We want to build a full-size humanoid robot for contractors' workshops and technical colleges. They'll use it to try out carrying, holding tools and handing things over in places built for people. I'm planning on 40 a year. Parts should cost under €45,000 a robot, so please don't sink money into tooling we'd never earn back.

It should stand 175 cm tall and weigh 60 kg. Our motion software is set up for 39 driven axes, and how you share them out is your call. It has to walk on level floors and carry 10 kg in each hand with the arms hanging. It should manage that same 10 kg at arm's length for a few seconds, and hold a 4 kg tool on a level forearm for as long as the job takes. I'd like at least 70 cm of reach from the shoulder to the fingertips. People will work beside it, so it needs to see, hear and talk.

Some sites are unheated and dusty, so plan for frost down to −20 °C. Our chargers and bench supplies are 48 V, so stay with that. Someone must be able to change a battery without shutting the robot down. There must be a proper emergency stop on its back that cuts the drives but leaves the computer running. It'll spend its first months under a rope hoist, so give it lifting points that take its whole weight. The buyers have hand tools and not much else, and they should be able to take off a damaged arm or leg and fit a spare.

---

**Sharing out 39 axes**

A natural leg has six axes, and two of those would take twelve. With seven in each arm, two in the neck and one in the waist, that leaves five for each hand. A hand needs six: four fingers, a thumb that bends, and a thumb that swings across the palm to close on a tool. The floors are level, so I give up ankle roll instead. The sum is 2 × (5 + 7 + 6) + 2 + 1 = 39. Side balance then comes from hip roll and a foot 100 mm wide.

**What the joints must carry**

By link I estimate 68.6 kg: head 1.5, torso 13.8, pelvis 6.8, legs 16 each and arms 7.3 each, all rounded. That is over the target, so I size the joints for it, plus 20 kg of load.

- **Knee.** The robot walks with bent knees, which stand 465 × sin 18° = 144 mm ahead of the hips. Standing on both feet, each knee holds (88.6 − 11.2) / 2 × 9.81 × 0.144 = 55 N m. On one foot it holds 117 N m.
- **Hip roll.** On one leg the robot's weight hangs about 183 mm inside the hip: 88.6 × 9.81 × 0.183 = 159 N m.
- **Shoulder.** Ten kilograms at 705 mm takes 69 N m, and the arm itself about 15.
- **Elbow.** The grip is 370 mm away, so 10 kg takes 36 N m. A 4 kg tool takes 14.5, and the forearm and hand about 5 more.
- **Wrist.** 10 × 9.81 × 0.176 = 17.3 N m.

**A drive on every axis**

Motors high in the limbs, with belts or rods, would lighten the feet and hands. They would also need a different linkage at every joint, and each one would have to be tensioned. I put a closed drum on each main axis instead. Its case bolts to one link and its output to the next.

One size everywhere would be simplest, but it is too heavy. The motor, gear set and output bearing of an elbow drive weigh 471 g and those of a wrist drive 183 g, so three small drives save 0.86 kg in each forearm. Four sizes cover the 27 main axes:

| Drum, mm | Where | Rated / peak, N m | Motor peak × ratio |
|---|---|---|---|
| Ø132 × 76 | hip pitch, hip roll, knee | 100 / 320 | 14 × 25 = 350 |
| Ø106 × 66 | waist, hip yaw, ankle, shoulder pitch and roll | 45 / 120 | 6.5 × 20 = 130 |
| Ø80 × 62 | arm yaw, elbow | 20 / 60 | 3.3 × 20 = 66 |
| Ø56 × 52 | forearm, wrist, neck | 18 / 25 | 0.28 × 100 = 28 |

The last column leaves about a tenth for gear losses. Strain-wave gears would have less play, but 27 of them would take too much of the budget, so these are planetary sets.

**Inside a drum**

A crossed roller bearing takes the link's bending moment. Its rings are clamped with a nip of 0.03 mm, so each seat is faced to its measured bearing. That costs bench time but saves a separate clamp ring.

Housings, stator carriers and rear covers are turned from 6061, with the seats that must run true cut in one chucking. Bearing caps and output flanges are 7075. The rotor hub is C45 steel, because the magnet ring and sun gear pressed onto it are steel too. An aluminium hub would shrink away from them in frost.

Spigots centre the parts, and dowels in radial slots only clock them. Screw friction carries the torque. The largest output needs 320 / (0.15 × 0.039 × 12) = 4.6 kN from each of its twelve M5 screws.

**Bones from plate, skin from powder**

The limb links are milled from 7075. Castings would need patterns for shapes that are used only 40 to 120 times a year. Milling asks for round inner corners and for drive seat and dowel holes in one set-up. The torso frame is 6061 plate, and the electronics tray is 3 mm laser-cut 5052.

The hip yaw joint carries the leg's moment through two lugs. They grow out of a 14 mm skirt with 8 mm blends, which spreads the moment over the whole screw circle. I estimate about 110 MPa there at 159 N m, still to be tested.

There are 34 different nylon shapes. At an assumed €5,000 a mould, that is 34 × 5,000 / 40 = €4,250 a robot in the first year. Sintered PA12 needs no moulds. It asks for walls of about 2 to 3.5 mm and for play wherever parts meet.

**Hands that hold without current**

Each finger has a worm servo at its knuckle, and a crossed link curls the tip. The servo gives 1 N m and locks itself up to 2 N m, so a grip stays shut when the power drops. I estimate 0.7 N m a finger for 10 kg on rubber pads.

**Power, stop and one cable**

Two 48 V packs of 450 Wh slide in from behind, each held by a thumb screw. Either can supply a peak of 60 A, and a pack blocks reverse current, so one can be changed while the other carries the robot. A converter ahead of the drive contactor feeds the computer. The red button on the back opens that contactor, and the computer stays on.

Separate motor and sensor leads from every joint would make a thick bundle at the hip. Instead each drive has its own driver board, and in each limb one trunk of power and CAN, 4 to 6 mm thick, is chained from drive to drive. It runs through the hollow shafts of the three larger sizes and loops outside the smallest, whose bore is only 3 mm.

The head carries a display, camera, four microphones and a speaker. Motors, gear sets, bearings, servos, cells, computer and plugs are bought.

**Building it and changing a limb**

Drives are built and calibrated on the bench. The pelvis closes round its drives, then the torso frame, electronics, shells and head go on. The hip and shoulder roll drives follow, then the limbs as finished modules, and the battery packs go in last. A leg hangs on four M5 screws and two Ø5 dowels, an arm on four M4 and two Ø4, each with one cable coupling. Hex keys, a hammer and a drift are enough.

**Check against the brief**

- **Height 175 cm:** met at 1,750 mm in the bent-knee stance. With straight legs it is 47 mm taller.
- **Mass 60 kg:** missed, at an estimated 68.6 kg, to which the missing brakes will add. The joint loads above must then be worked out again, with the wider pelvis. The drives are the main reason. No cheap change takes out 8.6 kg, so I ask the buyer: may it stay heavier, or should drives and links be designed anew, at a higher price?
- **39 axes, 48 V:** met, by the sum above and packs of 13 × 3.6 = 46.8 V. They charge to 54.6 V, so the buyer's chargers must be checked for that.
- **See, hear and talk:** provided for, to be tested.
- **People beside it:** not shown. A risk assessment has to set limits for forces, speeds and pinch points before release.
- **Reach 70 cm:** met, 335 + 194 + 66 + 226 = 821 mm.
- **10 kg a hand, hanging:** the arm drives have the torque: 10 × 9.81 × 0.145 = 14 of 45 N m at shoulder roll, and 10 × 9.81 × 0.096 = 9 of 20 at the elbow. The grip is to be tested.
- **10 kg at arm's length:** within peak torque at shoulder (84 of 120 N m) and elbow (41 of 60), for seconds only. The wrist's rated 18 N m leaves almost nothing for the hand's own weight, so it too draws on its peak of 25. To be tested.
- **4 kg on a level forearm:** not shown. About 19.5 of the elbow's 20 N m is too close for an estimated weight. Forearm and hand have to be weighed, and the drive made stronger if they need it. To be tested.
- **Walking:** missed for long walks with the full load, otherwise to be tested. The ankle's 120 N m lets the loaded weight move 120 / 869 = 138 mm forward on one foot, short of the toe at 173 mm. One-leg stance with the load is above the rated torque of hip and knee, so it can last only for a step. Over many steps, with each leg alone half the time, hip roll heats like a steady 159 × √0.5 = 112 N m, above its rated 100. It needs a stronger or better cooled drive.
- **Frost and dust:** to be tested. Seals are low-temperature rubber and the packs have heaters, but the drives aren't watertight. At −20 °C the largest bearing cap shrinks 0.05 mm more than its bearing and has 0.03 mm of play, so that fit must be worked out again. The fans draw air through open slots, which need dust filters.
- **Battery change and stop:** the change is provided for, and the stop is missed. Both are to be tested. The main axes have no brakes, so the robot sinks when the button is pressed. The leg, shoulder and elbow drives must get spring-applied brakes that can be released with the drives off, to free someone caught. They add mass, length and cost, and the pelvis must grow wider for them, since its two hip pitch drives stand back to back only 24 mm apart. In mid-step it could still topple, so a short delay for setting the foot down, which a safety timer ends even if the controller hangs, has to be worked out and tested. The single contactor can also weld shut, so it needs a second one in series.
- **Lifting:** missed for a fall, and the hanging weight is to be tested. Each of the two eyes is rated at 75 kg for a straight pull, so the ropes hang upright from a spreader bar with its hooks 266 mm apart, like the eyes. The frame and the waist drive carry the legs' weight too, and a fall adds a jerk. The bar therefore comes with the robot, with a shock absorber in each rope. How hard the absorbers may pull has to be worked out, and eyes, frame and waist drive have to be sized for the jerk that is left.
- **Limb change with hand tools:** met for each limb below its roll drive. The two drives above take more dismantling.
- **€45,000:** not costed; all parts have to be priced at 40 robots a year. Sintering, milling and one drive pattern in four sizes serve it.

Running time on 900 Wh is also still to be measured.

**Not yet in the model below**

- Brakes, delayed stop, second contactor, dust filters, a hip roll drive that lasts on long loaded walks, and a bearing cap fit for frost: no release without them.
- Spreader bar and shock absorbers, with the absorbers' pull worked out, and eyes, frame and waist drive sized for a fall: no release without them.
- Lower mass: no release before the buyer has answered.

design.py (build123d, millimetres) builds the pieces and their assembly, and ends with product, the parts list, where each made piece names the folder of its shop programs. Part 1 of 5:

FILE: design.py
"""Full-size humanoid with 39 axes: a waist, two in the neck, five a leg, seven an arm and six a hand.

It faces -y and its left side is +x. Every link is drawn for the left side, round its own joint.
"""
import math
from bisect import bisect
from collections import defaultdict
from functools import cache
from itertools import accumulate
from types import SimpleNamespace

from build123d import *


# ---------------------------------------------------------------- skeleton and pose
HEIGHT = 1750
HIP_X, HIP_Z = 183, 858
THIGH, SHIN, ANKLE_Z = 465, 335, 105
THIGH_LEAN = 18
SHIN_LEAN = math.degrees(math.acos((HIP_Z - ANKLE_Z - THIGH * math.cos(math.radians(THIGH_LEAN))) / SHIN))
TORSO_Z = 1000  # heights in the torso count from here
SHOULDER_X, SHOULDER_Z = 255, 378
UPPER_ARM, ARM_SPREAD, ELBOW_BEND = 335, 7.5, 15
FOREARM_OUT, FOREARM_DOWN, WRIST_LINK = 75, 93, 66
HEAD_TURN = 7

# ---------------------------------------------------------------- screws and fits
PITCH = {2: 0.4, 2.5: 0.45, 3: 0.5, 4: 0.7, 5: 0.8, 6: 1.0}
CLEAR = {2: 2.4, 2.5: 2.9, 3: 3.4, 4: 4.5, 5: 5.5, 6: 6.6}
HEAD = {2: 3.8, 2.5: 4.5, 3: 5.5, 4: 7, 5: 8.5, 6: 10}
SINK = {2: 4.2, 2.5: 5, 3: 6, 4: 7.5, 5: 9.5, 6: 11}
TAPPING, TAPPING_PILOT, BOSS = 2.9, 2.3, 8
PLAY, SNUG, SLIP, BOND, LEAD_IN, SEAM = 0.08, 0.01, 0.03, 0.06, 0.5, 0.6  # SNUG: a bearing's journal; SLIP: a bearing's, ring gear's or planet carrier's seat, and a dowel's free end
PRINTED_PLAY, SQUEEZE = 0.3, 0.15
FOAM, THICK_FOAM, FOAM_LEFT = 2, 10, 0.7  # closed-cell sheets, drawn free, and the share of their thickness that is left when fitted
FOAM_GAP = FOAM * FOAM_LEFT
NIP = 0.03  # an output bearing stands proud of its journal and its seat, which are faced to its measured width: the screws clamp both rings, and still close the joint
PIN_DEPTH = 7  # of a dowel in a plate's edge
CASE_SLOT, CARRIER_SLOT = 0.4, 0.2  # a dowel's slot is this much longer than wide: in ring gear and housing, and in the planet carrier


def every(step, first=0):
    return [first + k * step for k in range(round(360 / step))]


# ---------------------------------------------------------------- the four drive sizes
# z is the axis, with the output toward +z and the case's front face at z = 0. All inner sizes
class Drive(SimpleNamespace):
    __hash__, __eq__ = object.__hash__, object.__eq__

    def __init__(self, **sizes):
        super().__init__(**sizes)
        self.z_ring = -self.lip - self.bearing[2]
        self.z_cap = self.z_ring - NOSE  # the ring gear's flange lies between the bearing cap and the housing
        self.z_flange = self.z_cap - self.flange
        self.stages, z = [], self.z_ring - self.carrier - self.thrust
        for face in self.faces:  # the planets of each stage, from the output back
            self.stages.append((z - face, z))
            z -= face + self.arm + 2 * self.thrust
        self.z_gears = self.stages[-1][0] - 2 * SHIELD
        self.z_sun = self.stages[-1][1]
        self.z_hub = self.z_gears - self.gap
        self.z_disc = self.z_hub - self.disc
        self.z_coil = self.z_disc - 1
        self.z_skirt = self.z_coil - self.overhang + 0.3
        self.z_stack = self.z_coil - self.overhang - self.stack
        self.z_bell = self.z_stack - self.overhang - self.gap
        self.z_board = self.z_bell - self.bell
        self.z_case = self.z_board + 2.5
        self.z_rear = -self.length + 1.5
        self.z_balls = self.z_skirt - 2 * self.balls[2]
        self.z_code = self.z_board - BOARD - CODE_GAP  # the face of the output's encoder ring
        self.z_tie = self.z_ring - min(self.keep + 2, self.carrier - 0.5) + self.keep_length  # under the heads of the two screws that tie carrier to flange
        self.journal = self.tube[0] + 8  # of the encoder hub, which runs in the rear bush
        self.ratio = self.first_stage * 5 ** (len(self.faces) - 1)
        self.sun = self.pitch / (self.first_stage - 1)
        self.land = self.rotor - 2 * BACK_IRON + self.press  # the magnet ring is pressed on it


BOARD, BOARD_PAD, LEAD_ROOM = 1.6, 0.5, 1.5  # the pad insulates a board from the stator carrier, whose lead hole is wider than the pad's
SOCKET = (13.5, 5.6, 6.5)
SIGNAL_PINS = [(4.8, 1, 1.4, 0.8), (4.8, -1, 1.4, 0.8)]  # x, y, pad, hole
TRUNK_SOCKET = SimpleNamespace(name="Trunk", value="2 x 40 A and 2 signal", pins=[(-3, 0, 3.3, 2.3), (1, 0, 3.3, 2.3), *SIGNAL_PINS])  # mixed layout, power contacts at 4 mm
WRIST_SOCKET = SimpleNamespace(name="Wrist", value="XT30 (2+2)", pins=[(-4, 0, 2.9, 1.9), (1, 0, 2.9, 1.9), *SIGNAL_PINS])  # AMASS XT30 (2+2)
HEAVY_BOARD = SimpleNamespace(name="Heavy driver board", d=108, hole=15, circle=100, screw=2.5, angles=(30, 150, 210, 330), socket=19, kind=TRUNK_SOCKET, recess=46, lead=45, lead_hole=14)
LARGE_BOARD = SimpleNamespace(name="Driver board", d=64, hole=15, circle=56, screw=2.5, angles=(30, 150, 210, 330), socket=19, kind=TRUNK_SOCKET, recess=51, lead=28.4, lead_hole=6.5)
SMALL_BOARD = SimpleNamespace(name="Small driver board", d=42, hole=5, circle=36, screw=2, angles=(25, 205), socket=12.5, kind=WRIST_SOCKET, recess=32, lead=18.2, lead_hole=4.5)
# An encoder ring has two tracks of 1.3 to 1.5 mm poles on a steel back. Its field dies away within 2 mm, so each sensor reads its own ring only.
CODE_GAP, CODE_T = 1.3, 1.5  # from the board to the ring's face, which leaves 0.4 over the sensor; the ring's thickness
CODE_SET, CODE_TUBE = 3, 4.5  # from the ring's face to the hub's set screw, and to the wire tube's end
SHIELD = 0.5  # the plate that shuts a reducer's grease off from the motor
NOSE, RING_PILOT, COVER_PILOT = 1.5, 6, 2  # lengths: the ring gear's nose in the bearing cap, its body in the housing, the stator carrier's spigot in the rear cover
SPIGOT_PLAY = 0.06  # of the stator carrier in housing and rear cover: less than the encoder hub has in its bush
BACK_IRON, SKIRT, HUB_LIP = 1.5, 1, 0.6  # thicknesses: the magnet ring's steel at its seat, the hub's skirt within it, and the lip that it stops on
LOBE_R, LOBE_DEPTH, SUN_PRESS = 2, 0.9, 0.03  # round lobes key the sun gear to the hub's stub, and the magnet ring to its lip
L = Drive(name="L", d=132, length=76, waist=(120.5, -24, -54), flutes=(), room=116, lip=2, spigot=108, window=108, bearing=(90, 106, 8), seal=101, rise=10,
          circle=124, screw=4, angles=every(30), grip=4, screw_length=25, dowel=4, dowel_at=75, case_dowel=24, keep=3, keeps=every(90, 15), cap_keeps=(45, 225), keep_length=14,
          head=96, pilot=60, hub=33, red=7, hollow=66, out_circle=78, out_screw=5, out_angles=every(30), out_grip=7.5, out_length=35, out_dowel_at=75, out_dowel=30, ties=(15, 195),
          ring=109, flange=2, pitch=102, faces=(9.5, 5), planets=3, carrier=8, arm=2, thrust=0.5, first_stage=5, gap=1, disc=1.5, vents=(72, 25), overhang=3.5, stack=12, bell=5,
          rotor=113, press=0.08, stator=103, air_gap=0.55, can=2, slots=36, poles=42, seat=46, balls=(20, 32, 7), ball_name="6804", stub=19, lobes=every(45), bore=15, tube=(14, 0.5), board=HEAVY_BOARD, code=(16, 29, 32), code_hub=5.5,
          rated=100, peak=320, speed=820, motor_peak=14, grams=dict(stator=400, rotor=170, ring=314, carrier=547, sun=14, bearing=120))
M = Drive(name="M", d=106, length=66, waist=None, flutes=every(22.5, 11.25), room=90, lip=2, spigot=86, window=78, bearing=(70, 90, 10), seal=81, rise=8,
          circle=98, screw=3, angles=[a + b for a in every(90) for b in (-22.5, 0, 22.5)], grip=3, screw_length=25, dowel=3, dowel_at=45, case_dowel=24, keep=3, keeps=every(90, 45), cap_keeps=(135, 315), keep_length=14,
          head=76, pilot=48, hub=22, red=5, hollow=50, out_circle=60, out_screw=4, out_angles=every(30, 15), out_grip=5, out_length=30, out_dowel_at=90, out_dowel=28, ties=(0, 180),
          ring=86, flange=2, pitch=80, faces=(6, 3.5), planets=3, carrier=6, arm=2, thrust=0.5, first_stage=4, gap=1, disc=1.5, vents=(56, 20), overhang=2.5, stack=10, bell=4.5,
          rotor=88, press=0.07, stator=80, air_gap=0.55, can=BACK_IRON, slots=36, poles=42, seat=46, balls=(20, 32, 7), ball_name="6804", stub=19, lobes=every(45), bore=15, tube=(14, 0.5), board=LARGE_BOARD, code=(16, 29, 32), code_hub=5.5,
          rated=45, peak=120, speed=570, motor_peak=6.5, grams=dict(stator=180, rotor=90, ring=180, carrier=227, sun=13, bearing=170))
S = Drive(name="S", d=80, length=62, waist=None, flutes=every(30, 15), room=66.5, lip=1.5, spigot=64, window=56, bearing=(50, 66, 8), seal=61, rise=7,
          circle=73, screw=3, angles=[a + b for a in every(90) for b in (30, 60)], grip=3, screw_length=20, dowel=3, dowel_at=90, case_dowel=20, keep=2.5, keeps=every(90), cap_keeps=(0, 180), keep_length=14,
          head=54, pilot=30, hub=18, red=0, hollow=33, out_circle=41, out_screw=3, out_angles=every(45, 22.5), out_grip=4, out_length=25, out_dowel_at=90, out_dowel=24, ties=(0, 180),
          ring=64, flange=1.5, pitch=58, faces=(5.5, 3), planets=3, carrier=5, arm=2, thrust=0.5, first_stage=4, gap=1, disc=1.5, vents=(39, 14), overhang=2, stack=12, bell=5,
          rotor=64, press=0.05, stator=58, air_gap=0.35, can=BACK_IRON, slots=24, poles=28, seat=34, balls=(15, 24, 5), ball_name="6802", stub=14.5, lobes=every(60), bore=11, tube=(10, 1), board=LARGE_BOARD, code=(12, 29, 32), code_hub=4.5,
          rated=20, peak=60, speed=570, motor_peak=3.3, grams=dict(stator=125, rotor=55, ring=105, carrier=104, sun=6, bearing=76))
# Three stages, 100:1. The rated 18 N m ask 0.2 N m of the motor, which then loses 15 W; case and brackets give that off at 45 K over the room.
XS = Drive(name="XS", d=56, length=52, waist=None, flutes=every(30, 15), room=44, lip=1.5, spigot=43, window=36, bearing=(30, 41, 5), seal=38, rise=6,
           circle=50, screw=2.5, angles=every(60), grip=2.5, screw_length=16, dowel=2, dowel_at=90, case_dowel=16, keep=2, keeps=(90, 270), cap_keeps=(30, 210), keep_length=12,
           head=34, pilot=15, hub=9, red=0, hollow=16, out_circle=23, out_screw=3, out_angles=every(60), out_grip=4, out_length=20, out_dowel_at=90, out_dowel=18, ties=(30, 210),
           ring=42, flange=1.5, pitch=38, faces=(5, 2.5, 2), planets=4, carrier=4, arm=1.5, thrust=0.2, first_stage=4, gap=0.5, disc=1, vents=(25, 8), overhang=1.5, stack=8, bell=4.5,
           rotor=42.6, press=0.04, stator=37.6, air_gap=0.35, can=BACK_IRON, slots=12, poles=14, seat=21, balls=(8, 16, 5), ball_name="688", stub=8.5, lobes=every(90), bore=5, tube=(4, 0.5), board=SMALL_BOARD, code=(6, 18.5, 16), code_hub=4,
           rated=18, peak=25, speed=570, motor_peak=0.28, grams=dict(stator=42, rotor=20, ring=46, carrier=52, sun=2.3, bearing=21))
DRIVES = (L, M, S, XS)
BUSH, TUBE_SEAT = 3, 8  # length of the bushes at both ends of a wire tube, and the least of its seat in the flange
COUPLING, COUPLING_AXIS = (14, 26, 9), 5.5
FLUTE_R, FLUTE_DEPTH = 6.5, 3
PLUG_RISE, PLUG_REACH, WRIST_PLUG_RISE, WRIST_PLUG_REACH = 7.2, 35, 12.5, 17.3  # beyond the rear face, and from the axis
REAR_GRIP = {M: (8, 25), XS: (5, 20)}  # a drive that is held by its rear face: the link's grip, the screws' length
CAP_SCREW = {M: 20, XS: 14}  # no link's screws clamp such a drive's bearing cap: it has a circle of its own, of this length

# ---------------------------------------------------------------- pelvis, round the middle of the hip line
PELVIS_X, PELVIS_SIDE, PELVIS_R = 88, 8, 70
PELVIS_TOP, PELVIS_TOP_T, PELVIS_TOP_Y = 79, 12, 58
PELVIS_TOP_SCREWS = [(y, PELVIS_TOP - PELVIS_TOP_T / 2) for y in (-45, -15, 15, 45)]
TIE_Y, TIE_Z, TIE_SECTION = 60, -56, (16, 24)
TIE_SCREWS = (TIE_Z - 6, TIE_Z + 6)
PELVIS_PINS, TIE_PIN = [(y, PELVIS_TOP - PELVIS_TOP_T / 2) for y in (-30, 30)], (-TIE_Y - 4, TIE_Z)
PELVIS_COUPLING_Y = 63
PELVIS_COVER_Y, PELVIS_COVER_X = 84, 25
IMU, IMU_SCREWS = (36, 16, 10), (-14, 14)

# ---------------------------------------------------------------- hip and shoulder: flange, roll plate, crank, yaw flange, cap
HIP = SimpleNamespace(roll=L, yaw=M, flange_x=PELVIS_X + L.rise - HIP_X, flange_t=12, tab_t=12, tab=45, tab_top=45, tab_screw=5, tab_screws=(-30, -10.5, 10.5, 30), tab_length=14,
                      heel=(6, 20), post_pin=(5, 24), post_pin_at=(38, 83), crank_holes=((4, 27, 57), (3, 12, 63)),  # the heel widens the flange's edge behind the roll plate
                      tab_in=3, tab_pin=(5, 12), tab_pins=(-39, 39), beam_pin=(6, 18), beam_pins=((6, -129), (6, -167)),  # dowels
                      front=46, plate_t=8, plate_r=70, crank_t=12, crank_r=46, crank_down=106, notch=(18.5, 70),
                      yaw_t=10, post_t=16, post_top=76, post_screw=5, post_screws=((26, 84), (38, 98)), post_length=25,
                      cap_t=6, cap_r=60, lug=(54, 62), lug_x=(-11, 23), lug_down=174, beam_screw=4, beam_screws=((-4, -133), (16, -133), (-4, -149), (16, -149)))
SIDE_X, SIDE_T = 101, 8
SHOULDER = SimpleNamespace(roll=M, yaw=S, flange_x=SIDE_X + SIDE_T - M.z_rear + M.rise - SHOULDER_X, flange_t=20, tab_t=10, tab=36, tab_top=42, tab_screw=4, tab_screws=(-21, 0, 21), tab_length=10,
                           heel=(0, 0), post_pin=(4, 20), post_pin_at=(31, 68), crank_holes=((3, 22, 52),),
                           tab_in=6.5, tab_pin=(4, 10), tab_pins=(-30, 30), beam_pin=(4, 12), beam_pins=((8.5, -109), (8.5, -129)),  # dowels
                           front=38, plate_t=6, plate_r=57, crank_t=10, crank_r=36, crank_down=87, notch=(15, 72),
                           yaw_t=8, post_t=12, post_top=62, post_screw=4, post_screws=((22, 68), (29, 80)), post_length=20,
                           cap_t=6, cap_r=45, lug=(41, 47), lug_x=(-7, 24), lug_down=133, beam_screw=3, beam_screws=((0, -113), (17, -113), (0, -126), (17, -126)))
TONGUE = 27  # the tongue of the shoulder's roll plate lies behind the chest
TIE_LUG = (14, 6, 3)  # for a cable tie, on both edges of the shoulder's roll plate, which serves both sides: width, height, hole
TINE_LEAD = 1
POST_BLEND = 8  # from the back of the hip yaw flange's posts into its plate
CAP_SKIRT, CAP_SKIRT_R, CAP_BLEND, CAP_PLAY = 14, 56, 8, 0.4  # the hip yaw cap's skirt: depth, radius, blend into the lugs, play round the drive
for joint in (HIP, SHOULDER):
    joint.tab_x = joint.flange_x + joint.flange_t - joint.tab_t
    joint.crank_y = joint.front + joint.roll.rise
    joint.yaw_z = -joint.crank_down - joint.yaw_t - joint.yaw.rise

# ---------------------------------------------------------------- leg
THIGH_TINE, THIGH_TOP, THIGH_FORK, KNEE_R = 72, -122, -222, 69
THIGH_TAPER, THIGH_THIN = (-205, -390), 2  # the inner face slopes between these heights, to this x
THIGH_INNER_SCREWS = [(-49, -250), (49, -250), (-43, -312), (43, -312)]
THIGH_OUTER_SCREWS = [(-44, -226), (44, -226)]
KNEE_SCREWS = [(-36, -398), (36, -398)]
KNEE_POD, COVER_WALL = 86, 2.5
SHIN_X, SHIN_T, SHIN_TOP_R, SHIN_WAIST, SHIN_END_R, SHIN_HUB, SHIN_WEB = 24, 16, 58, 31, 40, 3, 7
SHIN_SCREWS = [(-30, -62), (30, -62), (-22, -291), (22, -291)]
SHIN_INNER_SCREWS, SHIN_GRIP = [(-23, -171), (23, -171)], 13  # sunk in the inner face, they hold the middle of the cover
SHIN_COVER, SHIN_COVER_SLANT, SHIN_COUPLING_Z = 23, 40, -61
LUG_X, LUG_T, LUG_R, LUG_HALF, LUG_SCREWS = 6, 16, 58, 62, (-50, -31, 31, 50)
SOLE_T, FOOT_X, FOOT_W, TOE, HEEL = 7, -19, 100, 173, 72
FOOT_BASE, FOOT_TOP, FOOT_SLOT = SOLE_T - ANKLE_Z, -56, 4
INSTEP, TOE_TOP = (-72, -68), -87  # the ribbed slope runs from (y, z) down to the toe
RIB_R, RIB_DEPTH, RIB_COUNT, RIB_PITCH = 5, 2.5, 7, (10.5, 13)
TOE_HOLES, TOE_HOLE = [(FOOT_X - 45, -140), (FOOT_X, -163), (FOOT_X + 45, -140)], 4
ANKLE_CAP_X, ANKLE_CAP_R, ANKLE_CAP_SCREWS = (-83, -54), 59, [(-50, -60), (-50, 60)]

# ---------------------------------------------------------------- arm
ARM_TINE, ARM_TOP, ARM_FORK, ELBOW_R = 54, -104, -196, 44
ARM_TAPER, ARM_THIN = (-172, -288), 18
ARM_INNER_SCREWS = [(-38, -189), (38, -189)]
ARM_OUTER_SCREWS = [(-48, -160), (48, -160)]
FOREARM_X, FOREARM_T, FOREARM_R, FOREARM_NECK, FOREARM_KNEE = SHOULDER.lug_x[1] - S.rise, 7, 27, 18, -50
WRIST_T, WRIST_RING_R, WRIST_END_R, WRIST_DROP, WRIST_REAR = 5, 30, 20, 44.5, 27
BRACKET_NECK, BRACKET_HALF, BRACKET_T, BRACKET_TOP_T, BRACKET_R = 18, 21, 7, 8, 6  # widths and inner radius
WRIST_OUT = WRIST_REAR + XS.z_rear - XS.rise
WRIST_FRONT, WRIST_PLATE_R, WRIST_SCREWS = 27, 32, [(21, 28), (26.5, 22.5)]
HAND_Z, HAND_T, HAND_SCREWS = -52, 6, [(x, y) for x in (-10, 10) for y in (-13, 13)]  # symmetric, since one bracket serves both hands

# ---------------------------------------------------------------- hand
PALM_SPLIT, KNUCKLE_X, KNUCKLE_Z, FINGERS = 17, 10, -141, (-30, -10, 10, 30)
PALM_ROWS = [(52, -20, 20, -18, 18, 3, 0), (60, -24, 24, -19, 20, 3, 0), (72, -38, 38, -21, 23, 3.5, 2), (100, -43, 43, -19, 24, 4.5, 4), (131, -42, 42, -2, 22, 6, 10)]
PALM_SCREWS, HAND_BACK_Z = [(-14, -88), (20, -88)], (-104, -62)
SERVO_SCREW, SERVO_THREAD = 29, 4  # the M3 hole in a servo's back: from its axis, and its depth
GRIP_PAD, PALM_PADS, PALM_PAD_AT, PALM_PAD_TILT = (10, 2), (-10, 10, 30), (-11.5, -117), 33
SERVO, SERVO_NOSE, SERVO_HUB, SERVO_STEP, FINGER_KEY, FINGER_PIN = (14, 12, 36), 9, (7, 13), 4, (8, 6), 3
SERVO_MOUTH, KEY_LEAD = 10, 0.4  # from a servo's axis to the mouth of its tunnel; the lead-in of a key's hole
PRINTED_BOND = 0.4  # a sintered hole is this much wider than its key or pin: a jig centres them while the epoxy that fills the gap sets
FINGER_W, CHEEK, TIP_R, LINK_T = 18, 6.4, 8, 1.5
LINK_ROOT, LINK_TIP, LINK_EYE = (4.2, -4.2), (-4.4, -4.2), 2.7
FINGER, THUMB = (40, 45), (30, 34)
THUMB_X, THUMB_LEAN = -9.5, 16  # the thumb curls past the palm at every swing
THUMB_AXIS, THUMB_KNUCKLE = (THUMB_X, -32, -72), (THUMB_X, -65, -95)

# ---------------------------------------------------------------- torso
BASE_Z, BASE_T = HIP_Z + PELVIS_TOP - M.z_rear + M.rise - TORSO_Z, 10
FRAME_FRONT, FRAME_BACK, FRAME_TOP, TOP_T = -75, 85, 458, 10
SHELF_Z, SHELF_T = 160, 8
BASE_SCREWS, SHELF_SCREWS, TOP_SCREWS = (-60, -20, 30, 70), (-55, 5, 65), (-38, -18, 38)
FRAME_PIN, EDGE_PINS, TOP_PINS = 4, (-40, 50), (-28, 28)
TRAY_T, TRAY_X, TRAY_Z, TRAY_SCREWS = 3, 136, (12, 335), (32, 182, 300)
FRONT_BOSS_X, BELLY_BOSSES, CHEST_BOSSES = 129, (50, 205), (268, 310)
LOWER_BACK_BOSSES, UPPER_BACK_BOSSES = (40, 205), (262, 322)
EYE_AT, EYE_Z, EYE_SPACER, WING_SCREW = (133, 15), 478, (6.4, 12), (85, 15)
PACK, PACK_X, PACK_Y, PACK_Z, PACK_WALL, LID_T = (74, 160, 130), 60, -64, 23, 2.5, 9
BAY_SCREWS = [(x, y) for x in (-12, 12) for y in (-56, 66)]
COMPUTER, COMPUTER_AT, COMPUTER_SCREWS = (103, 35, 90), (-30, 268), (86, 58)  # Jetson Orin Nano carrier
CONTROLLER, CONTROLLER_AT, CONTROLLER_SCREWS = (56, 22, 80), (62, 268), (48, 70)
CHOPPER, CHOPPER_SCREWS = (70, 24, 44), (60, 34)  # on the tray's front, back to back with the controller
POWER_BOARD, POWER_AT, SPACER = (170, 66), (0, 50), 8
POWER_SCREWS = [(k * x, y) for k in (-1, 1) for x, y in ((80, -28), (28, -28), (80, 28), (14, 28))]
# the power board's plugs, from its middle
POWER_PLUGS = {"left pack": (62, 22), "right pack": (-62, 22), "contactor in": (-2, 24.5), "contactor out": (12.5, 15), "converter": (-30, 24), "left leg": (17, -26), "right leg": (-17, -26),
               "left arm": (42, -26), "right arm": (-42, -26), "neck": (64, -26), "12 V in": (-77, -14), "stop": (-76, 4), "coil": (76, 4), "12 V out": (78, -12), "CAN": (41, 3), "chopper": (0, -27),
               "left signal": (14, 3), "right signal": (-24, 3), "power button": (-50, 3), "radio stop": (32, 11)}
CONVERTER, CONVERTER_AT, CONTACTOR_AT = (62, 58, 22), (-59, -30), (62, -26)
FAN, FAN_T, FAN_SCREWS, FAN_AT, FAN_Y = 60, 15, 50, (58, 300), 96
STOP_Z, STOP_Y, STOP_HOLE, BUTTON_X, BUTTON_HOLE = 385, 99, 22.3, -52, 16.3
BACK_RIBS = ((361, 86), (409, 78))  # height and front edge

SHELL_WALL, SHELL_SEAM_Y, CHEST_Z, SHOULDER_ROOM, SHOULDER_SWEEP = 3, -2, 238, 55, 73
# height, half width, front, back
BELLY = [(-11, 149, 105, 99), (-4, 155, 110, 103), (10, 157, 112, 104), (92, 152, 112, 104), (180, 150, 112, 104), (CHEST_Z - SEAM, 153, 113, 104)]
# height, half width, front, back, half width of the front facet, half depth of the side facet
CHEST = [(CHEST_Z, 155, 118, 105, 112, 62), (250, 161, 122, 106, 117, 60), (272, 171, 125, 108, 124, 58), (333, 186, 129, 110, 124, 54), (369, 189, 131, 108, 128, 52), (408, 189, 124, 101, 146, 50), (458, 189, 100, 84, 150, 44)]
YOKE = [(404, 186, 125, 102, 145, 50), (425, 207, 118, 97, 148, 42), (445, 224, 107, 89, 150, 30), (458, 219, 96, 82, 146, 28), (473, 193, 78, 70, 132, 26), (484, 160, 60, 60, 112, 22), (490, 118, 38, 40, 84, 14)]
CHEST_SLOPE = ((-131, 369), (-78, 450))
YOKE_SEAM = [(0, 433), (40, 433), (54, 451), (146, 443), (168, 412), (240, 404)]
CHEST_SLOTS = [((154, 400), (130, 374), 5, 4), ((127, 335), (139, 271), 5, 8)]
BELLY_PANEL, BELLY_RIBS, BELLY_RIB_PITCH = (88, 205, 6), ((102, 179), (156, 194)), 23
NECK_WELL, COLLAR_X = (60, 55), 54

# ---------------------------------------------------------------- neck, and head round its pitch axis
NECK_Z = FRAME_TOP + TOP_T
NECK_DUCT = (0, 40, 16)  # the cables to the head: x, y, hole
NECK_D, NECK_FLANGE, NECK_CIRCLE, NECK_RING = 66, 94, 82, 68
NECK_OUT = NECK_Z - XS.z_rear + XS.rise
CROWN = HEIGHT - TORSO_Z - NECK_OUT - WRIST_DROP
# height, half width, front, back, fullness
HEAD_ROWS = [(-42, 28, 48, 30, 2.4), (-34, 48, 66, 50, 2.6), (-10, 68, 78, 70, 3), (32, 83, 83, 86, 3.2), (82, 91, 85, 94, 3.2), (132, 85, 80, 88, 3), (161, 67, 65, 70, 2.6), (176, 41, 40, 44, 2.3), (CROWN, 10, 10, 11, 2)]
HEAD_WALL, HEAD_SEAM_Y, WINDOW_T = 3.4, 6, 1.8
WINDOW = [(0, -17), (37, -12), (58, 8), (70, 48), (73, 92), (67, 126), (45, 142), (0, 147)]
EAR_Z, EAR_X, EAR_R = 88, 98, (58, 40)
FACE_FRAME_Y, FACE_FRAME_T, HEAD_SCREWS = -8, 4, [(-72, 48), (72, 48), (-40, 150), (40, 150)]
DISPLAY, DISPLAY_Y, DISPLAY_Z, DISPLAY_SCREWS = (100, 6, 112), -58, 72, [(-46, 42), (46, 42), (-46, 116), (46, 116)]
EYES, EYE_SIZE = (22, 81), (27, 40)
CAMERA_Z, CAMERA_Y = 161, -38
# Speaker and microphones are sealed to seats inside the skull
SPEAKER_Y, SPEAKER_Z, SPEAKER, SPEAKER_BORE, SPEAKER_BOX, SPEAKER_LEADS = 82, 94, (40, 3, 16), 34, 40, 4  # speaker: diameter, rim, depth
SPEAKER_SCREWS, GRILLE = [(k * 27, SPEAKER_Z) for k in (-1, 1)], (15, 6, 2.4)  # grille: radius, pitch, slot
MICROPHONE_Y, MICROPHONE_Z, MICROPHONES, MICROPHONE_PORT, MICROPHONE_STOP = 77, 136, (56, 12), 2, 5.5
MICROPHONE_PORTS, MICROPHONE_SCREWS = ([(x, MICROPHONE_Z) for x in row] for row in ((-21, -7, 7, 21), (-14, 14)))


# ================================================================ features that many pieces share
PX, NX, PY, NY, PZ, NZ = (1, 0, 0), (-1, 0, 0), (0, 1, 0), (0, -1, 0), (0, 0, 1), (0, 0, -1)
CUT = Mode.SUBTRACT
UP = (Align.CENTER, Align.CENTER, Align.MIN)
hole_table = []  # every hole that is drilled is entered here for the drilling cycles


def facing(origin, normal):
    return Plane(origin, x_dir=PY if normal[0] else PX, z_dir=normal)


def polar(r, angle):
    return r * math.cos(math.radians(angle)), r * math.sin(math.radians(angle))


def circle_of(d, angles, z=0, plane=Plane.XY):
    return [plane.from_local_coords((*polar(d / 2, a), z)) for a in angles]


def corners(w, h, at=(0, 0)):
    return [(at[0] + i * w / 2, at[1] + k * h / 2) for i in (-1, 1) for k in (-1, 1)]


def on_x(x, spots):
    return [(x, y, z) for y, z in spots]


def on_y(y, spots):
    return [(x, y, z) for x, z in spots]


def on_z(z, spots):
    return [(x, y, z) for x, y in spots]


def pair(spots):
    return [(k * p[0], *p[1:]) for k in (-1, 1) for p in spots]


def both(half):
    """The right half of an outline, from the bottom up, and its mirror image."""
    return [*half, *((-p[0], *p[1:]) for p in reversed(half) if p[0])]


def belt(circles):
    """The face inside a belt laid anticlockwise round circles (x, y, r); r < 0 is a hollow, no r a corner."""
    circles = [(*c, 0)[:3] for c in circles]
    ways = [math.atan2(b[1] - a[1], b[0] - a[0]) + math.asin((a[2] - b[2]) / math.dist(a[:2], b[:2])) for a, b in zip(circles, circles[1:] + circles[:1])]
    spot = lambda c, t: Vector(c[0] + c[2] * math.sin(t), c[1] - c[2] * math.cos(t))
    edges = []
    for k, c in enumerate(circles):
        turn = math.copysign((math.copysign(1, c[2]) * (ways[k] - ways[k - 1])) % math.tau, c[2])
        if c[2]:
            edges.append(Edge.make_three_point_arc(spot(c, ways[k - 1]), spot(c, ways[k - 1] + turn / 2), spot(c, ways[k])))
        edges.append(Edge.make_line(spot(c, ways[k]), spot(circles[(k + 1) % len(circles)], ways[k])))
    return Face(Wire(edges))


def prism(outline, axis, start, end):
    """An outline in (y, z), (x, z) or (x, y), drawn out along x, y or z."""
    plane = {"x": Plane.YZ.offset(start), "y": Plane.XZ.offset(-start), "z": Plane.XY.offset(start)}[axis]
    return Solid.extrude(plane * (outline if isinstance(outline, Face) else belt(outline)), Vector({"x": PX, "y": PY, "z": PZ}[axis]) * (end - start))


def pad(outline, axis, start, end, mode=Mode.ADD):
    add(prism(outline, axis, start, end), mode=mode)


def oblong(u0, u1, v0, v1, r=0):
    (u0, u1), (v0, v1) = sorted((u0, u1)), sorted((v0, v1))
    return [(u0 + r, v0 + r, r), (u1 - r, v0 + r, r), (u1 - r, v1 - r, r), (u0 + r, v1 - r, r)]


def block(x, y, z, mode=Mode.ADD):
    pad(oblong(*x, *y), "z", *z, mode)


def rods(spots, axis, d, length):
    """Cylinders that start at the spots and run against the axis."""
    return [Solid.make_cylinder(d / 2, length, facing(Vector(p) - Vector(axis) * length, axis)) for p in spots]


def broken(profile):
    """A profile (r, z, chamfer) with its corners broken."""
    out = []
    for k, p in enumerate(profile):
        for q in (profile[k - 1], profile[(k + 1) % len(profile)]) if len(p) > 2 else ():
            f = p[2] / math.dist(p[:2], q[:2])
            out.append((p[0] + (q[0] - p[0]) * f, p[1] + (q[1] - p[1]) * f))
        out += [p] * (len(p) == 2)
    return out


def spun(profile, plane=Plane.XY):
    return plane * Solid.revolve(Face(Wire.make_polygon([(r, 0, z) for r, z in broken(profile)])), 360, Axis.Z)


def turned(profile, plane=Plane.XY, mode=Mode.ADD):
    add(spun(profile, plane), mode=mode)


def ring(bore, d, z0, z1, edge=0):
    return [(r / 2, z, edge) if edge else (r / 2, z) for r, z in ((bore, z0), (d, z0), (d, z1), (bore, z1))]


def holes(kind, spots, axis, d, depth, through=False):
    hole_table.extend(SimpleNamespace(kind=kind, at=Vector(p), axis=Vector(axis), d=d, depth=depth, through=through) for p in spots)
    add(rods(spots, axis, d, depth), mode=CUT)


def clearance(spots, axis, m, thick, grip=None):
    """Holes for screws through a thickness, counterbored down to the grip."""
    holes("drill", spots, axis, CLEAR[m], thick, True)
    if grip and grip < thick:
        holes("sink", spots, axis, SINK[m], thick - grip)


def tapped(spots, axis, m, depth, through=False):
    holes("tap", spots, axis, m, depth, through)
    if not through:
        add(rods(spots, axis, m - PITCH[m], depth + 3 * PITCH[m]), mode=CUT)


def reamed(spots, axis, d, depth, through=False):
    holes("ream", spots, axis, d, depth, through)
    if not through:
        add(rods(spots, axis, round(d - 0.2, 1), depth + 1), mode=CUT)


def slip_holes(spots, axis, d, depth, through=False):
    """For a plate that goes over several dowels at once, which are pressed into its mate."""
    reamed(spots, axis, d + SLIP, depth, through)


def edge_pins(spots, axis, d):
    holes("ream", spots, axis, d, PIN_DEPTH + 1)


def pilot_bore(plane, d, depth, through=False):
    """A bored seat with its lead-in, going in from the plane."""
    hole_table.append(SimpleNamespace(kind="bore", at=plane.origin, axis=plane.z_dir, d=d, depth=depth, through=through))
    turned([(0, 0), (0, -depth), (d / 2, -depth), (d / 2, -LEAD_IN), (d / 2 + LEAD_IN, 0)], plane, CUT)


def dowel_angles(a):
    return sorted({a, 180 - a, 180 + a, 360 - a})


def flipped(plane, z):
    return Plane(plane.offset(z).origin, plane.x_dir, -plane.z_dir)


def case_seat(drive, plane, thick):
    """Where a link takes the front face of a drive's case. The plane is the drive's own."""
    axis = tuple(plane.z_dir)
    pilot_bore(flipped(plane, 0), drive.spigot, thick if drive.window == drive.spigot else drive.lip + 0.3, drive.window == drive.spigot)
    if drive.window < drive.spigot:
        add(rods([plane.offset(thick).origin], axis, drive.window, thick), mode=CUT)
    clearance(circle_of(drive.circle, drive.angles, thick, plane), axis, drive.screw, thick, drive.grip)
    reamed(circle_of(drive.circle, dowel_angles(drive.dowel_at), thick, plane), axis, drive.dowel, thick, True)


def output_seat(drive, plane, thick):
    """Where a link takes a drive's output flange."""
    axis, top = tuple(plane.z_dir), drive.rise + thick
    pilot_bore(flipped(plane, drive.rise), drive.pilot, thick, True)
    clearance(circle_of(drive.out_circle, drive.out_angles, top, plane), axis, drive.out_screw, thick, drive.out_grip)
    reamed(circle_of(drive.out_circle, dowel_angles(drive.out_dowel_at), top, plane), axis, drive.dowel, thick, True)


def rear_seat(drive, plane, thick):
    """Where a link takes the rear face of a drive; its sockets stay free in the bore."""
    pilot_bore(plane.offset(drive.z_rear), drive.room, thick, True)
    clearance(circle_of(drive.circle, drive.angles, drive.z_rear - thick, plane), tuple(-plane.z_dir), drive.screw, thick, REAR_GRIP[drive][0])


def bosses(spots, axis, length, within):
    """Screw bosses that rise from a mounting face along the axis until they run into a shell."""
    for rod in rods(spots, tuple(-Vector(axis)), BOSS + 2, length):
        add(rod & within)


def pilots(spots, axis, depth):
    add(rods(spots, axis, TAPPING_PILOT, depth), mode=CUT)


def wells(spots, axis, length, floor=3):
    """Sunk holes for M3 screws that hold a printed piece on the face at the spots."""
    back = tuple(-Vector(axis))
    add(rods(spots, back, CLEAR[3] + 0.1, length), mode=CUT)
    add(rods([Vector(p) + Vector(axis) * floor for p in spots], back, SINK[3] + 0.6, length), mode=CUT)


def whole(part):
    return max(part.solids(), key=lambda solid: solid.volume)


def other_hand(part):
    return mirror(part, Plane.YZ)


# ---------------------------------------------------------------- lofted skins
def section(x, y0, y1, z0, z1, n, mid, side):
    """The outline across X at x: y0 to y1 wide at height mid, z0 to z1 high. n: 2 is an ellipse, 6 nearly square."""
    y, half, edges = (y0 + y1) / 2, (y1 - y0) / 2, []
    for high in [z1 - mid, z0 - mid] if not side else [(z1 if side > 0 else z0) - mid]:
        turns = [k * math.pi / 400 for k in range(401)]
        rise = [abs(math.sin(t)) ** (2 / n) if 0 < k < 400 else 0 for k, t in enumerate(turns)]
        fine = [Vector(x, y + half * math.copysign(abs(math.cos(t)) ** (2 / n), math.cos(t)), mid + high * r) for t, r in zip(turns, rise)]
        run = [0, *accumulate((b - a).length for a, b in zip(fine, fine[1:]))]
        spots = [(bisect(run, s := run[-1] * k / 14) - 1, s) for k in range(1, 14)]
        points = [fine[0], *(fine[i] + (fine[i + 1] - fine[i]) * ((s - run[i]) / (run[i + 1] - run[i])) for i, s in spots), fine[-1]]
        ways = [Vector(0, 0, way * high).normalized() * (run[-1] / 14) for way in (1, -1)]
        edges.append(Edge.make_spline(points, ways, parameters=list(range(15)), scale=False))
    return Wire(edges + [Edge.make_line((x, y0, mid), (x, y1, mid))] * bool(side))


def even(rows, count=20):
    """Rows at even steps, on curves that pass through the given ones and never overshoot them."""
    steps = [math.hypot(b[0] - a[0], max(abs(v - u) for u, v in zip(a[1:5], b[1:5]))) for a, b in zip(rows, rows[1:])]
    rates = [[(v - u) / h for u, v in zip(a, b)] for a, b, h in zip(rows, rows[1:], steps)]
    slopes = [rates[0], *([2 * p * q / (p + q) if p * q > 0 else 0 for p, q in zip(a, b)] for a, b in zip(rates, rates[1:])), rates[-1]]
    out = []
    for i in range(count):
        s, k = i * sum(steps) / (count - 1), 0
        while k < len(steps) - 1 and s > steps[k]:
            s, k = s - steps[k], k + 1
        t, h = s / steps[k], steps[k]
        out.append([(1 + 2 * t) * (1 - t) ** 2 * a + t * (1 - t) ** 2 * h * p + t * t * (3 - 2 * t) * b + t * t * (t - 1) * h * q for a, b, p, q in zip(rows[k], rows[k + 1], slopes[k], slopes[k + 1])])
    return out


def inset(rows, wall, signs, ends):
    """The rows of the room inside a wall. signs: the inward way of each column; ends: 1 where an end is shut, 0 where it is open."""
    out = []
    for k, row in enumerate(rows):
        a, b = rows[max(k - 1, 0)], rows[min(k + 1, len(rows) - 1)]
        slope = sum(s * (v - u) for s, u, v in zip(signs[:3], a[1:], b[1:])) / 3 / (b[0] - a[0])
        along, across = wall * slope / math.hypot(1, slope), wall / math.hypot(1, slope)
        out.append([row[0] - along, *(v + s * across for v, s in zip(row[1:], signs))])
    for k, way, shut in ((0, 1, ends[0]), (-1, -1, ends[1])):
        out[k][0] = rows[k][0] + way * (wall if shut else -1)
    return out


def skin(rows, at, wall=0, ends=(0, 0), side=0, count=20):
    """A smooth solid along X through rows (x, y0, y1, z0, z1, n, mid), or the room inside it; side gives what lies above or below mid."""
    if wall:
        rows = [(*r[:6], r[6] - side) for r in inset(rows, wall, (1, -1, 1, -1, 0, 0), ends)]
    return Solid.make_loft([at * section(*r, side) for r in even(rows, count)])


def half_skin(rows, at, wall=0, ends=(0, 0)):
    """A limb cover's body from rows (x, half width, height, n)."""
    return skin([(x, -w, w, -h, h, n, 0) for x, w, h, n in rows], at, wall, ends, 1)


# ================================================================ drives
def cap_profile(s):
    seat, spigot, back = (s.bearing[1] + SLIP) / 2, (s.spigot - PLAY) / 2, s.z_cap + NIP
    return [(seat, back, LEAD_IN), (s.d / 2, back, 0.3), (s.d / 2, 0, LEAD_IN), (spigot, 0), (spigot, s.lip, LEAD_IN), (s.seal / 2, s.lip, 0.3), (s.seal / 2, -s.lip), (seat, -s.lip)]


def cap_keep_z(s):
    """Under the heads of the two screws that keep a loose drive shut."""
    return min(s.z_flange - 2 * s.keep + s.keep_length, -s.keep - 0.2)


def dowel_slot(circle, angle, width, travel):
    """A spigot centres the piece, so its dowel only clocks it, on the flanks of a radial slot."""
    return [(*polar((circle + k * travel) / 2, angle), width / 2) for k in (-1, 1)]


def bearing_cap(s):
    """The case screws draw it down on the ring gear, whose nose clamps the output bearing against its lip."""
    back = s.z_cap + NIP
    with BuildPart() as part:
        turned(cap_profile(s))
        clearance(circle_of(s.circle, s.angles), PZ, s.screw, -back)
        clearance(circle_of(s.circle, s.cap_keeps), PZ, s.keep, -back, cap_keep_z(s) - back)
        reamed(circle_of(s.circle, [s.dowel_at]), PZ, s.dowel, -back, True)  # one dowel clocks link, cap, ring gear and housing
    return part.part


def housing_profile(s):
    r, pilot, step, waist = s.d / 2, (s.ring + SLIP) / 2, s.z_flange - RING_PILOT, []
    if s.waist:
        d, front, rear = s.waist
        waist = [(r, rear), (d / 2, rear + r - d / 2), (d / 2, front - r + d / 2), (r, front)]
    return [(s.room / 2, s.z_case, LEAD_IN), (r, s.z_case, LEAD_IN), *waist, (r, s.z_flange, 0.3), (pilot, s.z_flange, LEAD_IN), (pilot, step), (s.room / 2, step + pilot - s.room / 2)]


def flute_circle(s):
    return s.d + 2 * (FLUTE_R - FLUTE_DEPTH)


def housing_slot(s):
    """The outline of the case dowel's slot, and its depth."""
    return dowel_slot(s.circle, s.dowel_at, s.dowel + SLIP, CASE_SLOT), s.case_dowel - s.dowel - 1 + s.z_flange


def housing(s):
    front = lambda angles: circle_of(s.circle, angles, s.z_flange)
    slot, depth = housing_slot(s)
    with BuildPart() as part:
        turned(housing_profile(s))
        if s.flutes:
            add(rods(circle_of(flute_circle(s), s.flutes), PZ, 2 * FLUTE_R, s.length), mode=CUT)
        tapped(front(s.angles), PZ, s.screw, s.screw_length - s.grip + s.z_flange + 1.5)
        tapped(front(s.cap_keeps), PZ, s.keep, s.keep_length - cap_keep_z(s) + s.z_flange + 1.5)
        holes("drill", front([s.dowel_at]), PZ, s.dowel - 0.2, depth + 1)
        pad(slot, "z", s.z_flange - depth, s.z_flange, CUT)
        tapped(circle_of(s.circle, s.keeps, s.z_case), NZ, s.keep, 7.5)
        if s in REAR_GRIP:
            tapped(circle_of(s.circle, s.angles, s.z_case), NZ, s.screw, 7.5)
    return part.part


def flange_top(s):
    return s.rise + 3 + (s.red or 1)


def flange_profile(s):
    bore, top, end, journal = (s.tube[0] + BOND) / 2, flange_top(s), s.z_ring + NIP, (s.bearing[0] + SNUG) / 2
    seat, floor = bore + 0.5, min(s.rise - 3, top - BUSH - TUBE_SEAT)
    mouth = [(seat, top, 0.3), (seat, top - BUSH), (bore, top - BUSH)] if s is not XS else [(bore, top, LEAD_IN)]
    return [(bore, floor, LEAD_IN), (s.hollow / 2, floor), (s.hollow / 2, end, LEAD_IN), (journal, end, LEAD_IN), (journal, -s.lip),
            (s.head / 2, -s.lip, 0.3), (s.head / 2, s.rise, LEAD_IN), ((s.pilot - PLAY) / 2, s.rise), ((s.pilot - PLAY) / 2, s.rise + 3, LEAD_IN),
            ((s.hub - BOND) / 2, s.rise + 3), ((s.hub - BOND) / 2, top, LEAD_IN), *mouth]

def output_flange(s):
    end = s.z_ring + NIP
    with BuildPart() as part:
        turned(flange_profile(s))
        clearance(circle_of(s.out_circle, s.out_angles, s.rise), PZ, s.out_screw, s.rise - end)
        clearance(circle_of(s.out_circle, s.ties, s.rise), PZ, s.keep, s.rise - end, s.z_tie - end)
        reamed(circle_of(s.out_circle, [s.out_dowel_at], s.rise), PZ, s.dowel, s.rise - end, True)  # one dowel clocks carrier, flange and link
        if s.red:  # for a pin spanner
            holes("drill", circle_of((s.hub + s.tube[0] + 1) / 2, every(90, 30), flange_top(s)), PZ, (s.hub - s.tube[0]) // 5 * 0.5 + 1, 3)
    return part.part


def red_profile(s):
    return ring(s.hub, s.pilot - 0.6, s.rise + 3, s.rise + 3 + s.red, LEAD_IN)


def tube_span(s):
    return s.z_code - CODE_TUBE, flange_top(s) - (LEAD_IN if s is XS else BUSH)


def wire_tube(s):
    return lathe_piece(ring(s.tube[0] - 2 * s.tube[1], s.tube[0], *tube_span(s)))


def code_hub_profile(s):
    """Drawn round the face of its encoder ring. The mouth flares for the trunk."""
    bore, spigot, r, end = (s.tube[0] + SLIP) / 2, (s.code[0] - BOND) / 2, (s.journal - PLAY) / 2, -CODE_T - s.code_hub
    return [(bore, -0.2), (spigot, -0.2), (spigot, -CODE_T), (r, -CODE_T, 0.3), (r, end, 0.3), (r - 1.2, end), (bore, -CODE_TUBE)]


def code_hub(s):
    """Carries the output's encoder ring on the wire tube, and is the tube's rear journal. With its set screw slack it comes off, and the board after it."""
    with BuildPart() as part:
        turned(code_hub_profile(s))
        tapped([(-s.journal / 2, 0, -CODE_SET)], NX, 2, (s.journal - s.tube[0]) / 2 + 0.2, True)
    return part.part


def magnet_seat(s):
    """The shoulder for the rotor's encoder ring, and the end of its spigot."""
    return s.z_board + CODE_GAP + CODE_T, s.z_board + CODE_GAP + 0.2


def hub_profile(s):
    journal, spigot, lip, (shoulder, end) = (s.balls[0] + min(SNUG, s.balls[0] / 1000)) / 2, (s.code[0] - BOND) / 2, s.z_hub - HUB_LIP, magnet_seat(s)
    return [(s.bore / 2, end), (spigot, end), (spigot, shoulder), (journal, shoulder, 0.3), (journal, s.z_skirt), (s.land / 2, s.z_skirt, 0.3), (s.land / 2, lip),
            (s.rotor / 2, lip), (s.rotor / 2, s.z_hub), (s.stub / 2, s.z_hub), (s.stub / 2, s.z_sun, 0.3), (s.bore / 2, s.z_sun)]


def hub_recess(s):
    """Room for the coils' ends, between the bearings' shoulder and the skirt."""
    return s.balls[0] + 2.4, s.rotor - 2 * (BACK_IRON + SKIRT)


def lobe_circles(s):
    """Of the lobes' centres, at the stub and at the lip."""
    return s.stub + 2 * (LOBE_R - LOBE_DEPTH), s.rotor + 2 * (LOBE_R - BACK_IRON + 0.2)


def rotor_hub(s):
    """Of steel, like the magnet ring and the sun gear, so that both press fits hold hot and cold."""
    (at_stub, at_lip), (circle, vent) = lobe_circles(s), s.vents
    with BuildPart() as part:
        turned(hub_profile(s))
        turned(ring(*hub_recess(s), s.z_skirt, s.z_disc), mode=CUT)
        add(rods(circle_of(at_stub, s.lobes, s.z_sun), PZ, 2 * LOBE_R, s.z_sun - s.z_hub), mode=CUT)
        add(rods(circle_of(at_lip, s.lobes, s.z_hub), PZ, 2 * LOBE_R, HUB_LIP), mode=CUT)
        holes("drill", circle_of(circle, every(60), s.z_hub), PZ, vent, s.disc, True)
    return part.part


def cover_bore(s):
    return s.room + 0.6


def bell_profile(s):
    seat, floor, inner = (s.seat - BOND) / 2, s.z_board + 2.5, s.balls[1] / 2 - 1.5
    well, deep, bed, rim = s.code[1] / 2 + 0.6, magnet_seat(s)[0] + 0.6, s.z_board + BOARD_PAD, s.board.d / 2 + 0.5
    front, rear, end = (s.room - SPIGOT_PLAY) / 2, (cover_bore(s) - SPIGOT_PLAY) / 2, s.z_board - COVER_PILOT  # the spigots in housing and rear cover
    step = [(rim, s.z_board), (rear - 2, s.z_board), (rear - 2, end)] if rim < rear - 2 else [(rim, end)]
    return [(inner, deep), (well, deep), (well, floor), (s.board.recess / 2, floor), (s.board.recess / 2, bed), (rim, bed), *step, (rear, end, 0.3), (rear, s.z_board),
            (s.d / 2, s.z_board, 0.3), (s.d / 2, s.z_case, 0.3), (front, s.z_case),
            (front, s.z_bell, LEAD_IN), (seat + 1.5, s.z_bell), (seat + 1.5, s.z_stack), (seat, s.z_stack), (seat, s.z_skirt, LEAD_IN),
            ((s.balls[1] + SLIP) / 2, s.z_skirt, 0.3), ((s.balls[1] + SLIP) / 2, s.z_balls), (inner, s.z_balls)]


def stator_carrier(s):
    bed, thick = s.z_board + BOARD_PAD, s.bell - BOARD_PAD
    with BuildPart() as part:
        turned(bell_profile(s))
        clearance(circle_of(s.circle, s.keeps, s.z_board), NZ, s.keep, 2.5)
        if s in REAR_GRIP:
            clearance(circle_of(s.circle, s.angles, s.z_board), NZ, s.screw, 2.5)
        tapped(circle_of(s.board.circle, s.board.angles, bed), NZ, s.board.screw, thick, True)
        holes("drill", [(s.board.lead, 0, s.z_board)], NZ, s.board.lead_hole + LEAD_ROOM, s.bell, True)  # motor leads
    return part.part


def cover_profile(s):
    mouth, floor, bore = (s.journal - SLIP) / 2 + 1, -s.length + 2, cover_bore(s) / 2  # the bush is pressed into the mouth
    return [(mouth, -s.length, 0.3), ((s.room - PLAY) / 2, -s.length, LEAD_IN), ((s.room - PLAY) / 2, s.z_rear), (s.d / 2, s.z_rear, LEAD_IN), (s.d / 2, s.z_board, 0.3),
            (bore, s.z_board, 0.3), (bore, s.z_rear + 1.5), (s.room / 2 - 1.5, s.z_rear + 1.5), (s.room / 2 - 1.5, floor), (mouth, floor)]


def keep_grip(s):
    return s.z_board - s.z_rear - s.keep - 0.2


def socket_windows(s):
    w, h, y = SOCKET[0] / 2 + 1.25, SOCKET[1] / 2 + 1.2, s.board.socket
    return [oblong(-w, w, k * (y - h), k * (y + h), 2.5) for k in (-1, 1)]


def rear_cover(s):
    with BuildPart() as part:
        turned(cover_profile(s))
        clearance(circle_of(s.circle, s.keeps, s.z_rear), NZ, s.keep, s.z_board - s.z_rear, keep_grip(s))
        if s in REAR_GRIP:
            clearance(circle_of(s.circle, s.angles, s.z_rear), NZ, s.screw, s.z_board - s.z_rear)
        for window in socket_windows(s):
            pad(window, "z", -s.length, -s.length + 2, CUT)
    return part.part


def lead_pins(b):
    """Three phases and the thermistor, round the middle of the lead hole: x, y, pad, hole."""
    corner, wire, thin = 0.29 * b.lead_hole, 0.37 * b.lead_hole, 0.55 + 0.07 * b.lead_hole
    return [(*polar(corner, a), wire, round(wire * 0.6, 1)) for a in (-60, 180, 60)] + [(*polar(1.33 * corner, a), thin, 0.5) for a in (120, 240)]


def driver_board(b):
    with BuildPart() as part:
        turned(ring(b.hole, b.d, 0, BOARD))
        add(rods(circle_of(b.circle, [-a for a in b.angles], BOARD), PZ, b.screw + 0.2, BOARD), mode=CUT)
        for x, y, _, hole in b.kind.pins:
            add(rods([(k * x, k * (b.socket + y), BOARD) for k in (-1, 1)], PZ, hole, BOARD), mode=CUT)
        for x, y, _, hole in lead_pins(b):
            add(rods([(b.lead + x, y, BOARD)], PZ, hole, BOARD), mode=CUT)
    return part.part


def board_pad(b):
    """It also leads the power stage's heat into the stator carrier."""
    with BuildPart() as part:
        turned(ring(b.recess, b.d, 0, BOARD_PAD))
        add(rods(circle_of(b.circle, b.angles, BOARD_PAD), PZ, b.screw + 0.2, BOARD_PAD), mode=CUT)
        pad([(b.lead if b is HEAVY_BOARD else 0, 0, b.lead_hole / 2), (b.d, 0, b.lead_hole / 2)], "z", 0, BOARD_PAD, CUT)
    return part.part


def lathe_piece(profile):
    with BuildPart() as part:
        turned(profile)
    return part.part


# ---------------------------------------------------------------- bought parts of a drive
def roller_ring(s, outer):
    bore, d, _ = s.bearing
    split = (bore + d) / 2
    return lathe_piece(ring(split + 0.2, d, s.z_ring, -s.lip, 0.4) if outer else ring(bore, split - 0.2, s.z_ring, -s.lip, 0.4))


def ball_ring(s, outer):
    bore, d, width = s.balls
    split = bore + (d - bore) * 0.32
    return lathe_piece(ring(split + 0.1, d, 0, width, 0.3) if outer else ring(bore, split, 0, width, 0.3))


def lip_seal(s):
    """Drawn free: the flange squeezes its lip."""
    z, lip = s.lip - 0.4, (s.head - SQUEEZE * (s.seal - s.head)) / 2
    return lathe_piece([(lip, -z), (s.seal / 2, -z), (s.seal / 2, z), (s.head / 2 + 0.6, z), (s.head / 2 + 0.6, 0), (lip, -z + 0.5)])


def front_bush(s):
    """The wire tube stops on it."""
    bore, r = s.tube[0] / 2 - s.tube[1], s.tube[0] / 2 + 0.5
    return lathe_piece([(bore, -BUSH), (r, -BUSH), (r, 0), (bore, 0, 0.5)])


def rear_bush(s):
    r = s.journal / 2
    return lathe_piece([(r, 0, 0.3), (r + 1, 0), (r + 1, BUSH - 1), (r + 2, BUSH - 1), (r + 2, BUSH), (r, BUSH, 0.5)])


def sun_collar(s):
    """Wider than the teeth, so that the sun gear passes the shield with its motor."""
    return s.sun + 2.5


def ring_gear(s):
    """Screwed by its flange. Its nose bears on the output bearing, and the shield at its back seals on the sun gear's collar."""
    inner, gap, nose = s.pitch / 2 + 0.3, sun_collar(s) / 2 + 0.2, s.bearing[1] / 2
    with BuildPart() as part:
        turned([(gap, s.z_gears), (s.ring / 2, s.z_gears, 0.4), (s.ring / 2, s.z_flange), (s.d / 2, s.z_flange, 0.3), (s.d / 2, s.z_cap, 0.3), (nose, s.z_cap), (nose, s.z_ring, 0.3),
                (inner, s.z_ring), (inner, s.z_gears + SHIELD), (gap, s.z_gears + SHIELD)])
        for angles, d in ((s.angles, CLEAR[s.screw]), (s.cap_keeps, CLEAR[s.keep])):
            add(rods(circle_of(s.circle, angles, s.z_cap), PZ, d, s.flange), mode=CUT)
        pad(dowel_slot(s.circle, s.dowel_at, s.dowel + SNUG, CASE_SLOT), "z", s.z_flange, s.z_cap, CUT)
    return part.part


def planet_carrier(s):
    """Output carrier with every stage's webbed planets and the suns between them, the gears at their pitch circles."""
    plate, middle, sun, spigot = s.z_ring - s.carrier, s.z_sun + s.thrust, s.pitch / 8 + 0.3, (s.hollow - SLIP) / 2
    web, inner, outer = s.z_ring - s.carrier * 0.3, s.out_circle / 2 - 0.8 * s.out_screw, s.out_circle / 2 + 0.8 * s.out_screw
    with BuildPart() as part:
        turned([(s.bore / 2, middle), (sun, middle), (sun, web), (inner, web), (inner, plate), (outer, plate), (outer, web), (s.head / 2, web), (s.head / 2, s.z_ring), (s.bore / 2, s.z_ring)])
        turned([(s.hollow / 2 - 1.5, s.z_ring), (spigot, s.z_ring), (spigot, s.z_ring + 2, 0.3), (s.hollow / 2 - 1.5, s.z_ring + 2)])
        for k, (z0, z1) in enumerate(s.stages):
            driver, pin = s.sun if z1 == s.z_sun else s.pitch / 4, z1 + s.thrust
            r, dish = (s.pitch - driver) / 4, z0 + 0.7 * (z1 - z0)
            for spot in circle_of((s.pitch + driver) / 2, every(120, 60 * k) if k else every(360 / s.planets)):
                turned([(0, z0), (0.4 * r, z0), (0.4 * r, dish), (0.84 * r, dish), (0.84 * r, z0), (r, z0), (r, z1), (r / 4, z1), (r / 4, pin), (0, pin)], Plane(spot))
                pad([(0, 0, sun) if k else (0.9 * spot.X, 0.9 * spot.Y, 0.35 * r), (spot.X, spot.Y, 0.4 * r)], "z", pin, pin + (s.arm if k else s.carrier))
        add(rods([(0, 0, s.z_ring)], PZ, s.bore, s.length), mode=CUT)
        for angles, d in ((s.out_angles, s.out_screw), (s.ties, s.keep)):
            add(rods(circle_of(s.out_circle, angles, s.z_ring), PZ, d, s.carrier), mode=CUT)
        pad(dowel_slot(s.out_circle, s.out_dowel_at, s.dowel + SNUG, CARRIER_SLOT), "z", plate, s.z_ring, CUT)
    return part.part


def sun_gear(s):
    teeth, collar, bore, step = s.sun / 2 - 0.2, sun_collar(s) / 2, (s.stub - SUN_PRESS) / 2, s.z_gears + SHIELD
    body = [(collar, s.z_hub), (collar, step), (teeth, step), (teeth, s.z_sun, 0.3)]
    with BuildPart() as part:
        turned([(bore, s.z_hub, 0.3), *body, (bore, s.z_sun)])
        add([lobe & spun([(0, s.z_hub), *body, (0, s.z_sun)]) for lobe in rods(circle_of(lobe_circles(s)[0], s.lobes, s.z_sun), PZ, 2 * LOBE_R - SLIP, s.z_sun - s.z_hub - 0.3)])
    return part.part


def stator(s):
    r, yoke, top, end = s.stator / 2, max(s.seat / 2 + 2.5, s.stator * 0.34), s.z_coil - s.overhang, s.z_stack - s.overhang
    with BuildPart() as part:
        turned([(s.seat / 2, s.z_stack, 0.4), (yoke, s.z_stack), (yoke, end), (r - 1, end), (r - 1, s.z_stack), (r, s.z_stack),
                (r, top), (r - 1, top), (r - 1, s.z_coil), (yoke, s.z_coil), (yoke, top), (s.seat / 2, top)])
        with Locations((0, 0, s.z_bell)), PolarLocations(r, s.slots, 180 / s.slots):
            Box(2 * (r - yoke - 0.5), 1, s.length, align=UP, mode=CUT)
    return part.part


def rotor(s):
    """The magnets fill the room between the air gap and the steel can behind them."""
    r, gap, iron, lip = s.rotor / 2, s.stator / 2 + s.air_gap, s.rotor / 2 - BACK_IRON, s.z_hub - HUB_LIP
    with BuildPart() as part:
        turned([(gap, s.z_stack), (r, s.z_stack), (r, lip), (iron, lip, 0.2), (iron, s.z_coil - s.overhang), (gap, s.z_coil - s.overhang)])
        add([lobe & spun(ring(2 * iron, s.rotor, lip, s.z_hub)) for lobe in rods(circle_of(lobe_circles(s)[1], s.lobes, s.z_hub), PZ, 2 * LOBE_R - PLAY, HUB_LIP)])
        with Locations((0, 0, s.z_stack)), PolarLocations(gap, s.poles):
            Box(2 * (r - s.can - 0.2 - gap), 1, s.stack, align=UP, mode=CUT)
    return part.part


def rotor_magnet(s):
    return lathe_piece(ring(*s.code[:2], s.z_board + CODE_GAP, magnet_seat(s)[0]))


def output_magnet(s):
    return lathe_piece(ring(*s.code[:2], s.z_code - CODE_T, s.z_code))


@cache
def make_trunk_socket():
    w, h, tall = SOCKET
    with BuildPart() as part:
        pad([(-w / 2, -h / 2), (w / 2 - 1.5, -h / 2), (w / 2, -h / 2 + 1.5), (w / 2, h / 2 - 1.5), (w / 2 - 1.5, h / 2), (-w / 2, h / 2)], "z", 0, tall)
        block((-w / 2 + 0.7, w / 2 - 1.6), (-h / 2 + 0.7, h / 2 - 0.7), (tall - 1, tall), CUT)
    return part.part


@cache
def make_trunk_coupling():
    w, length, h = COUPLING
    with BuildPart() as part:
        pad(oblong(-w / 2, w / 2, 2 * COUPLING_AXIS - h, h, 1.5), "y", -length / 2, length / 2)
        block((-w / 2, w / 2), (-length / 2, length / 2), (0, 1))
        block((-w / 2, w / 2), (-4, 4), (1, h))
    return part.part


@cache
def make_cord_grip():
    return lathe_piece(ring(6, 8, 0, 14))


def plug(rise, reach):
    """An angle plug, drawn in its socket; the boot lies on the cover and reaches outward along y."""
    w, h, tall = SOCKET
    cover = 9.5 - BOARD + 1.2
    with BuildPart() as part:
        block((-w / 2 + 0.7, w / 2 - 1.6), (-h / 2 + 0.7, h / 2 - 0.7), (tall - 1, cover))
        pad(oblong(-w / 2, w / 2, -h / 2, reach, 2), "z", cover, cover + rise - 0.2)
    return part.part
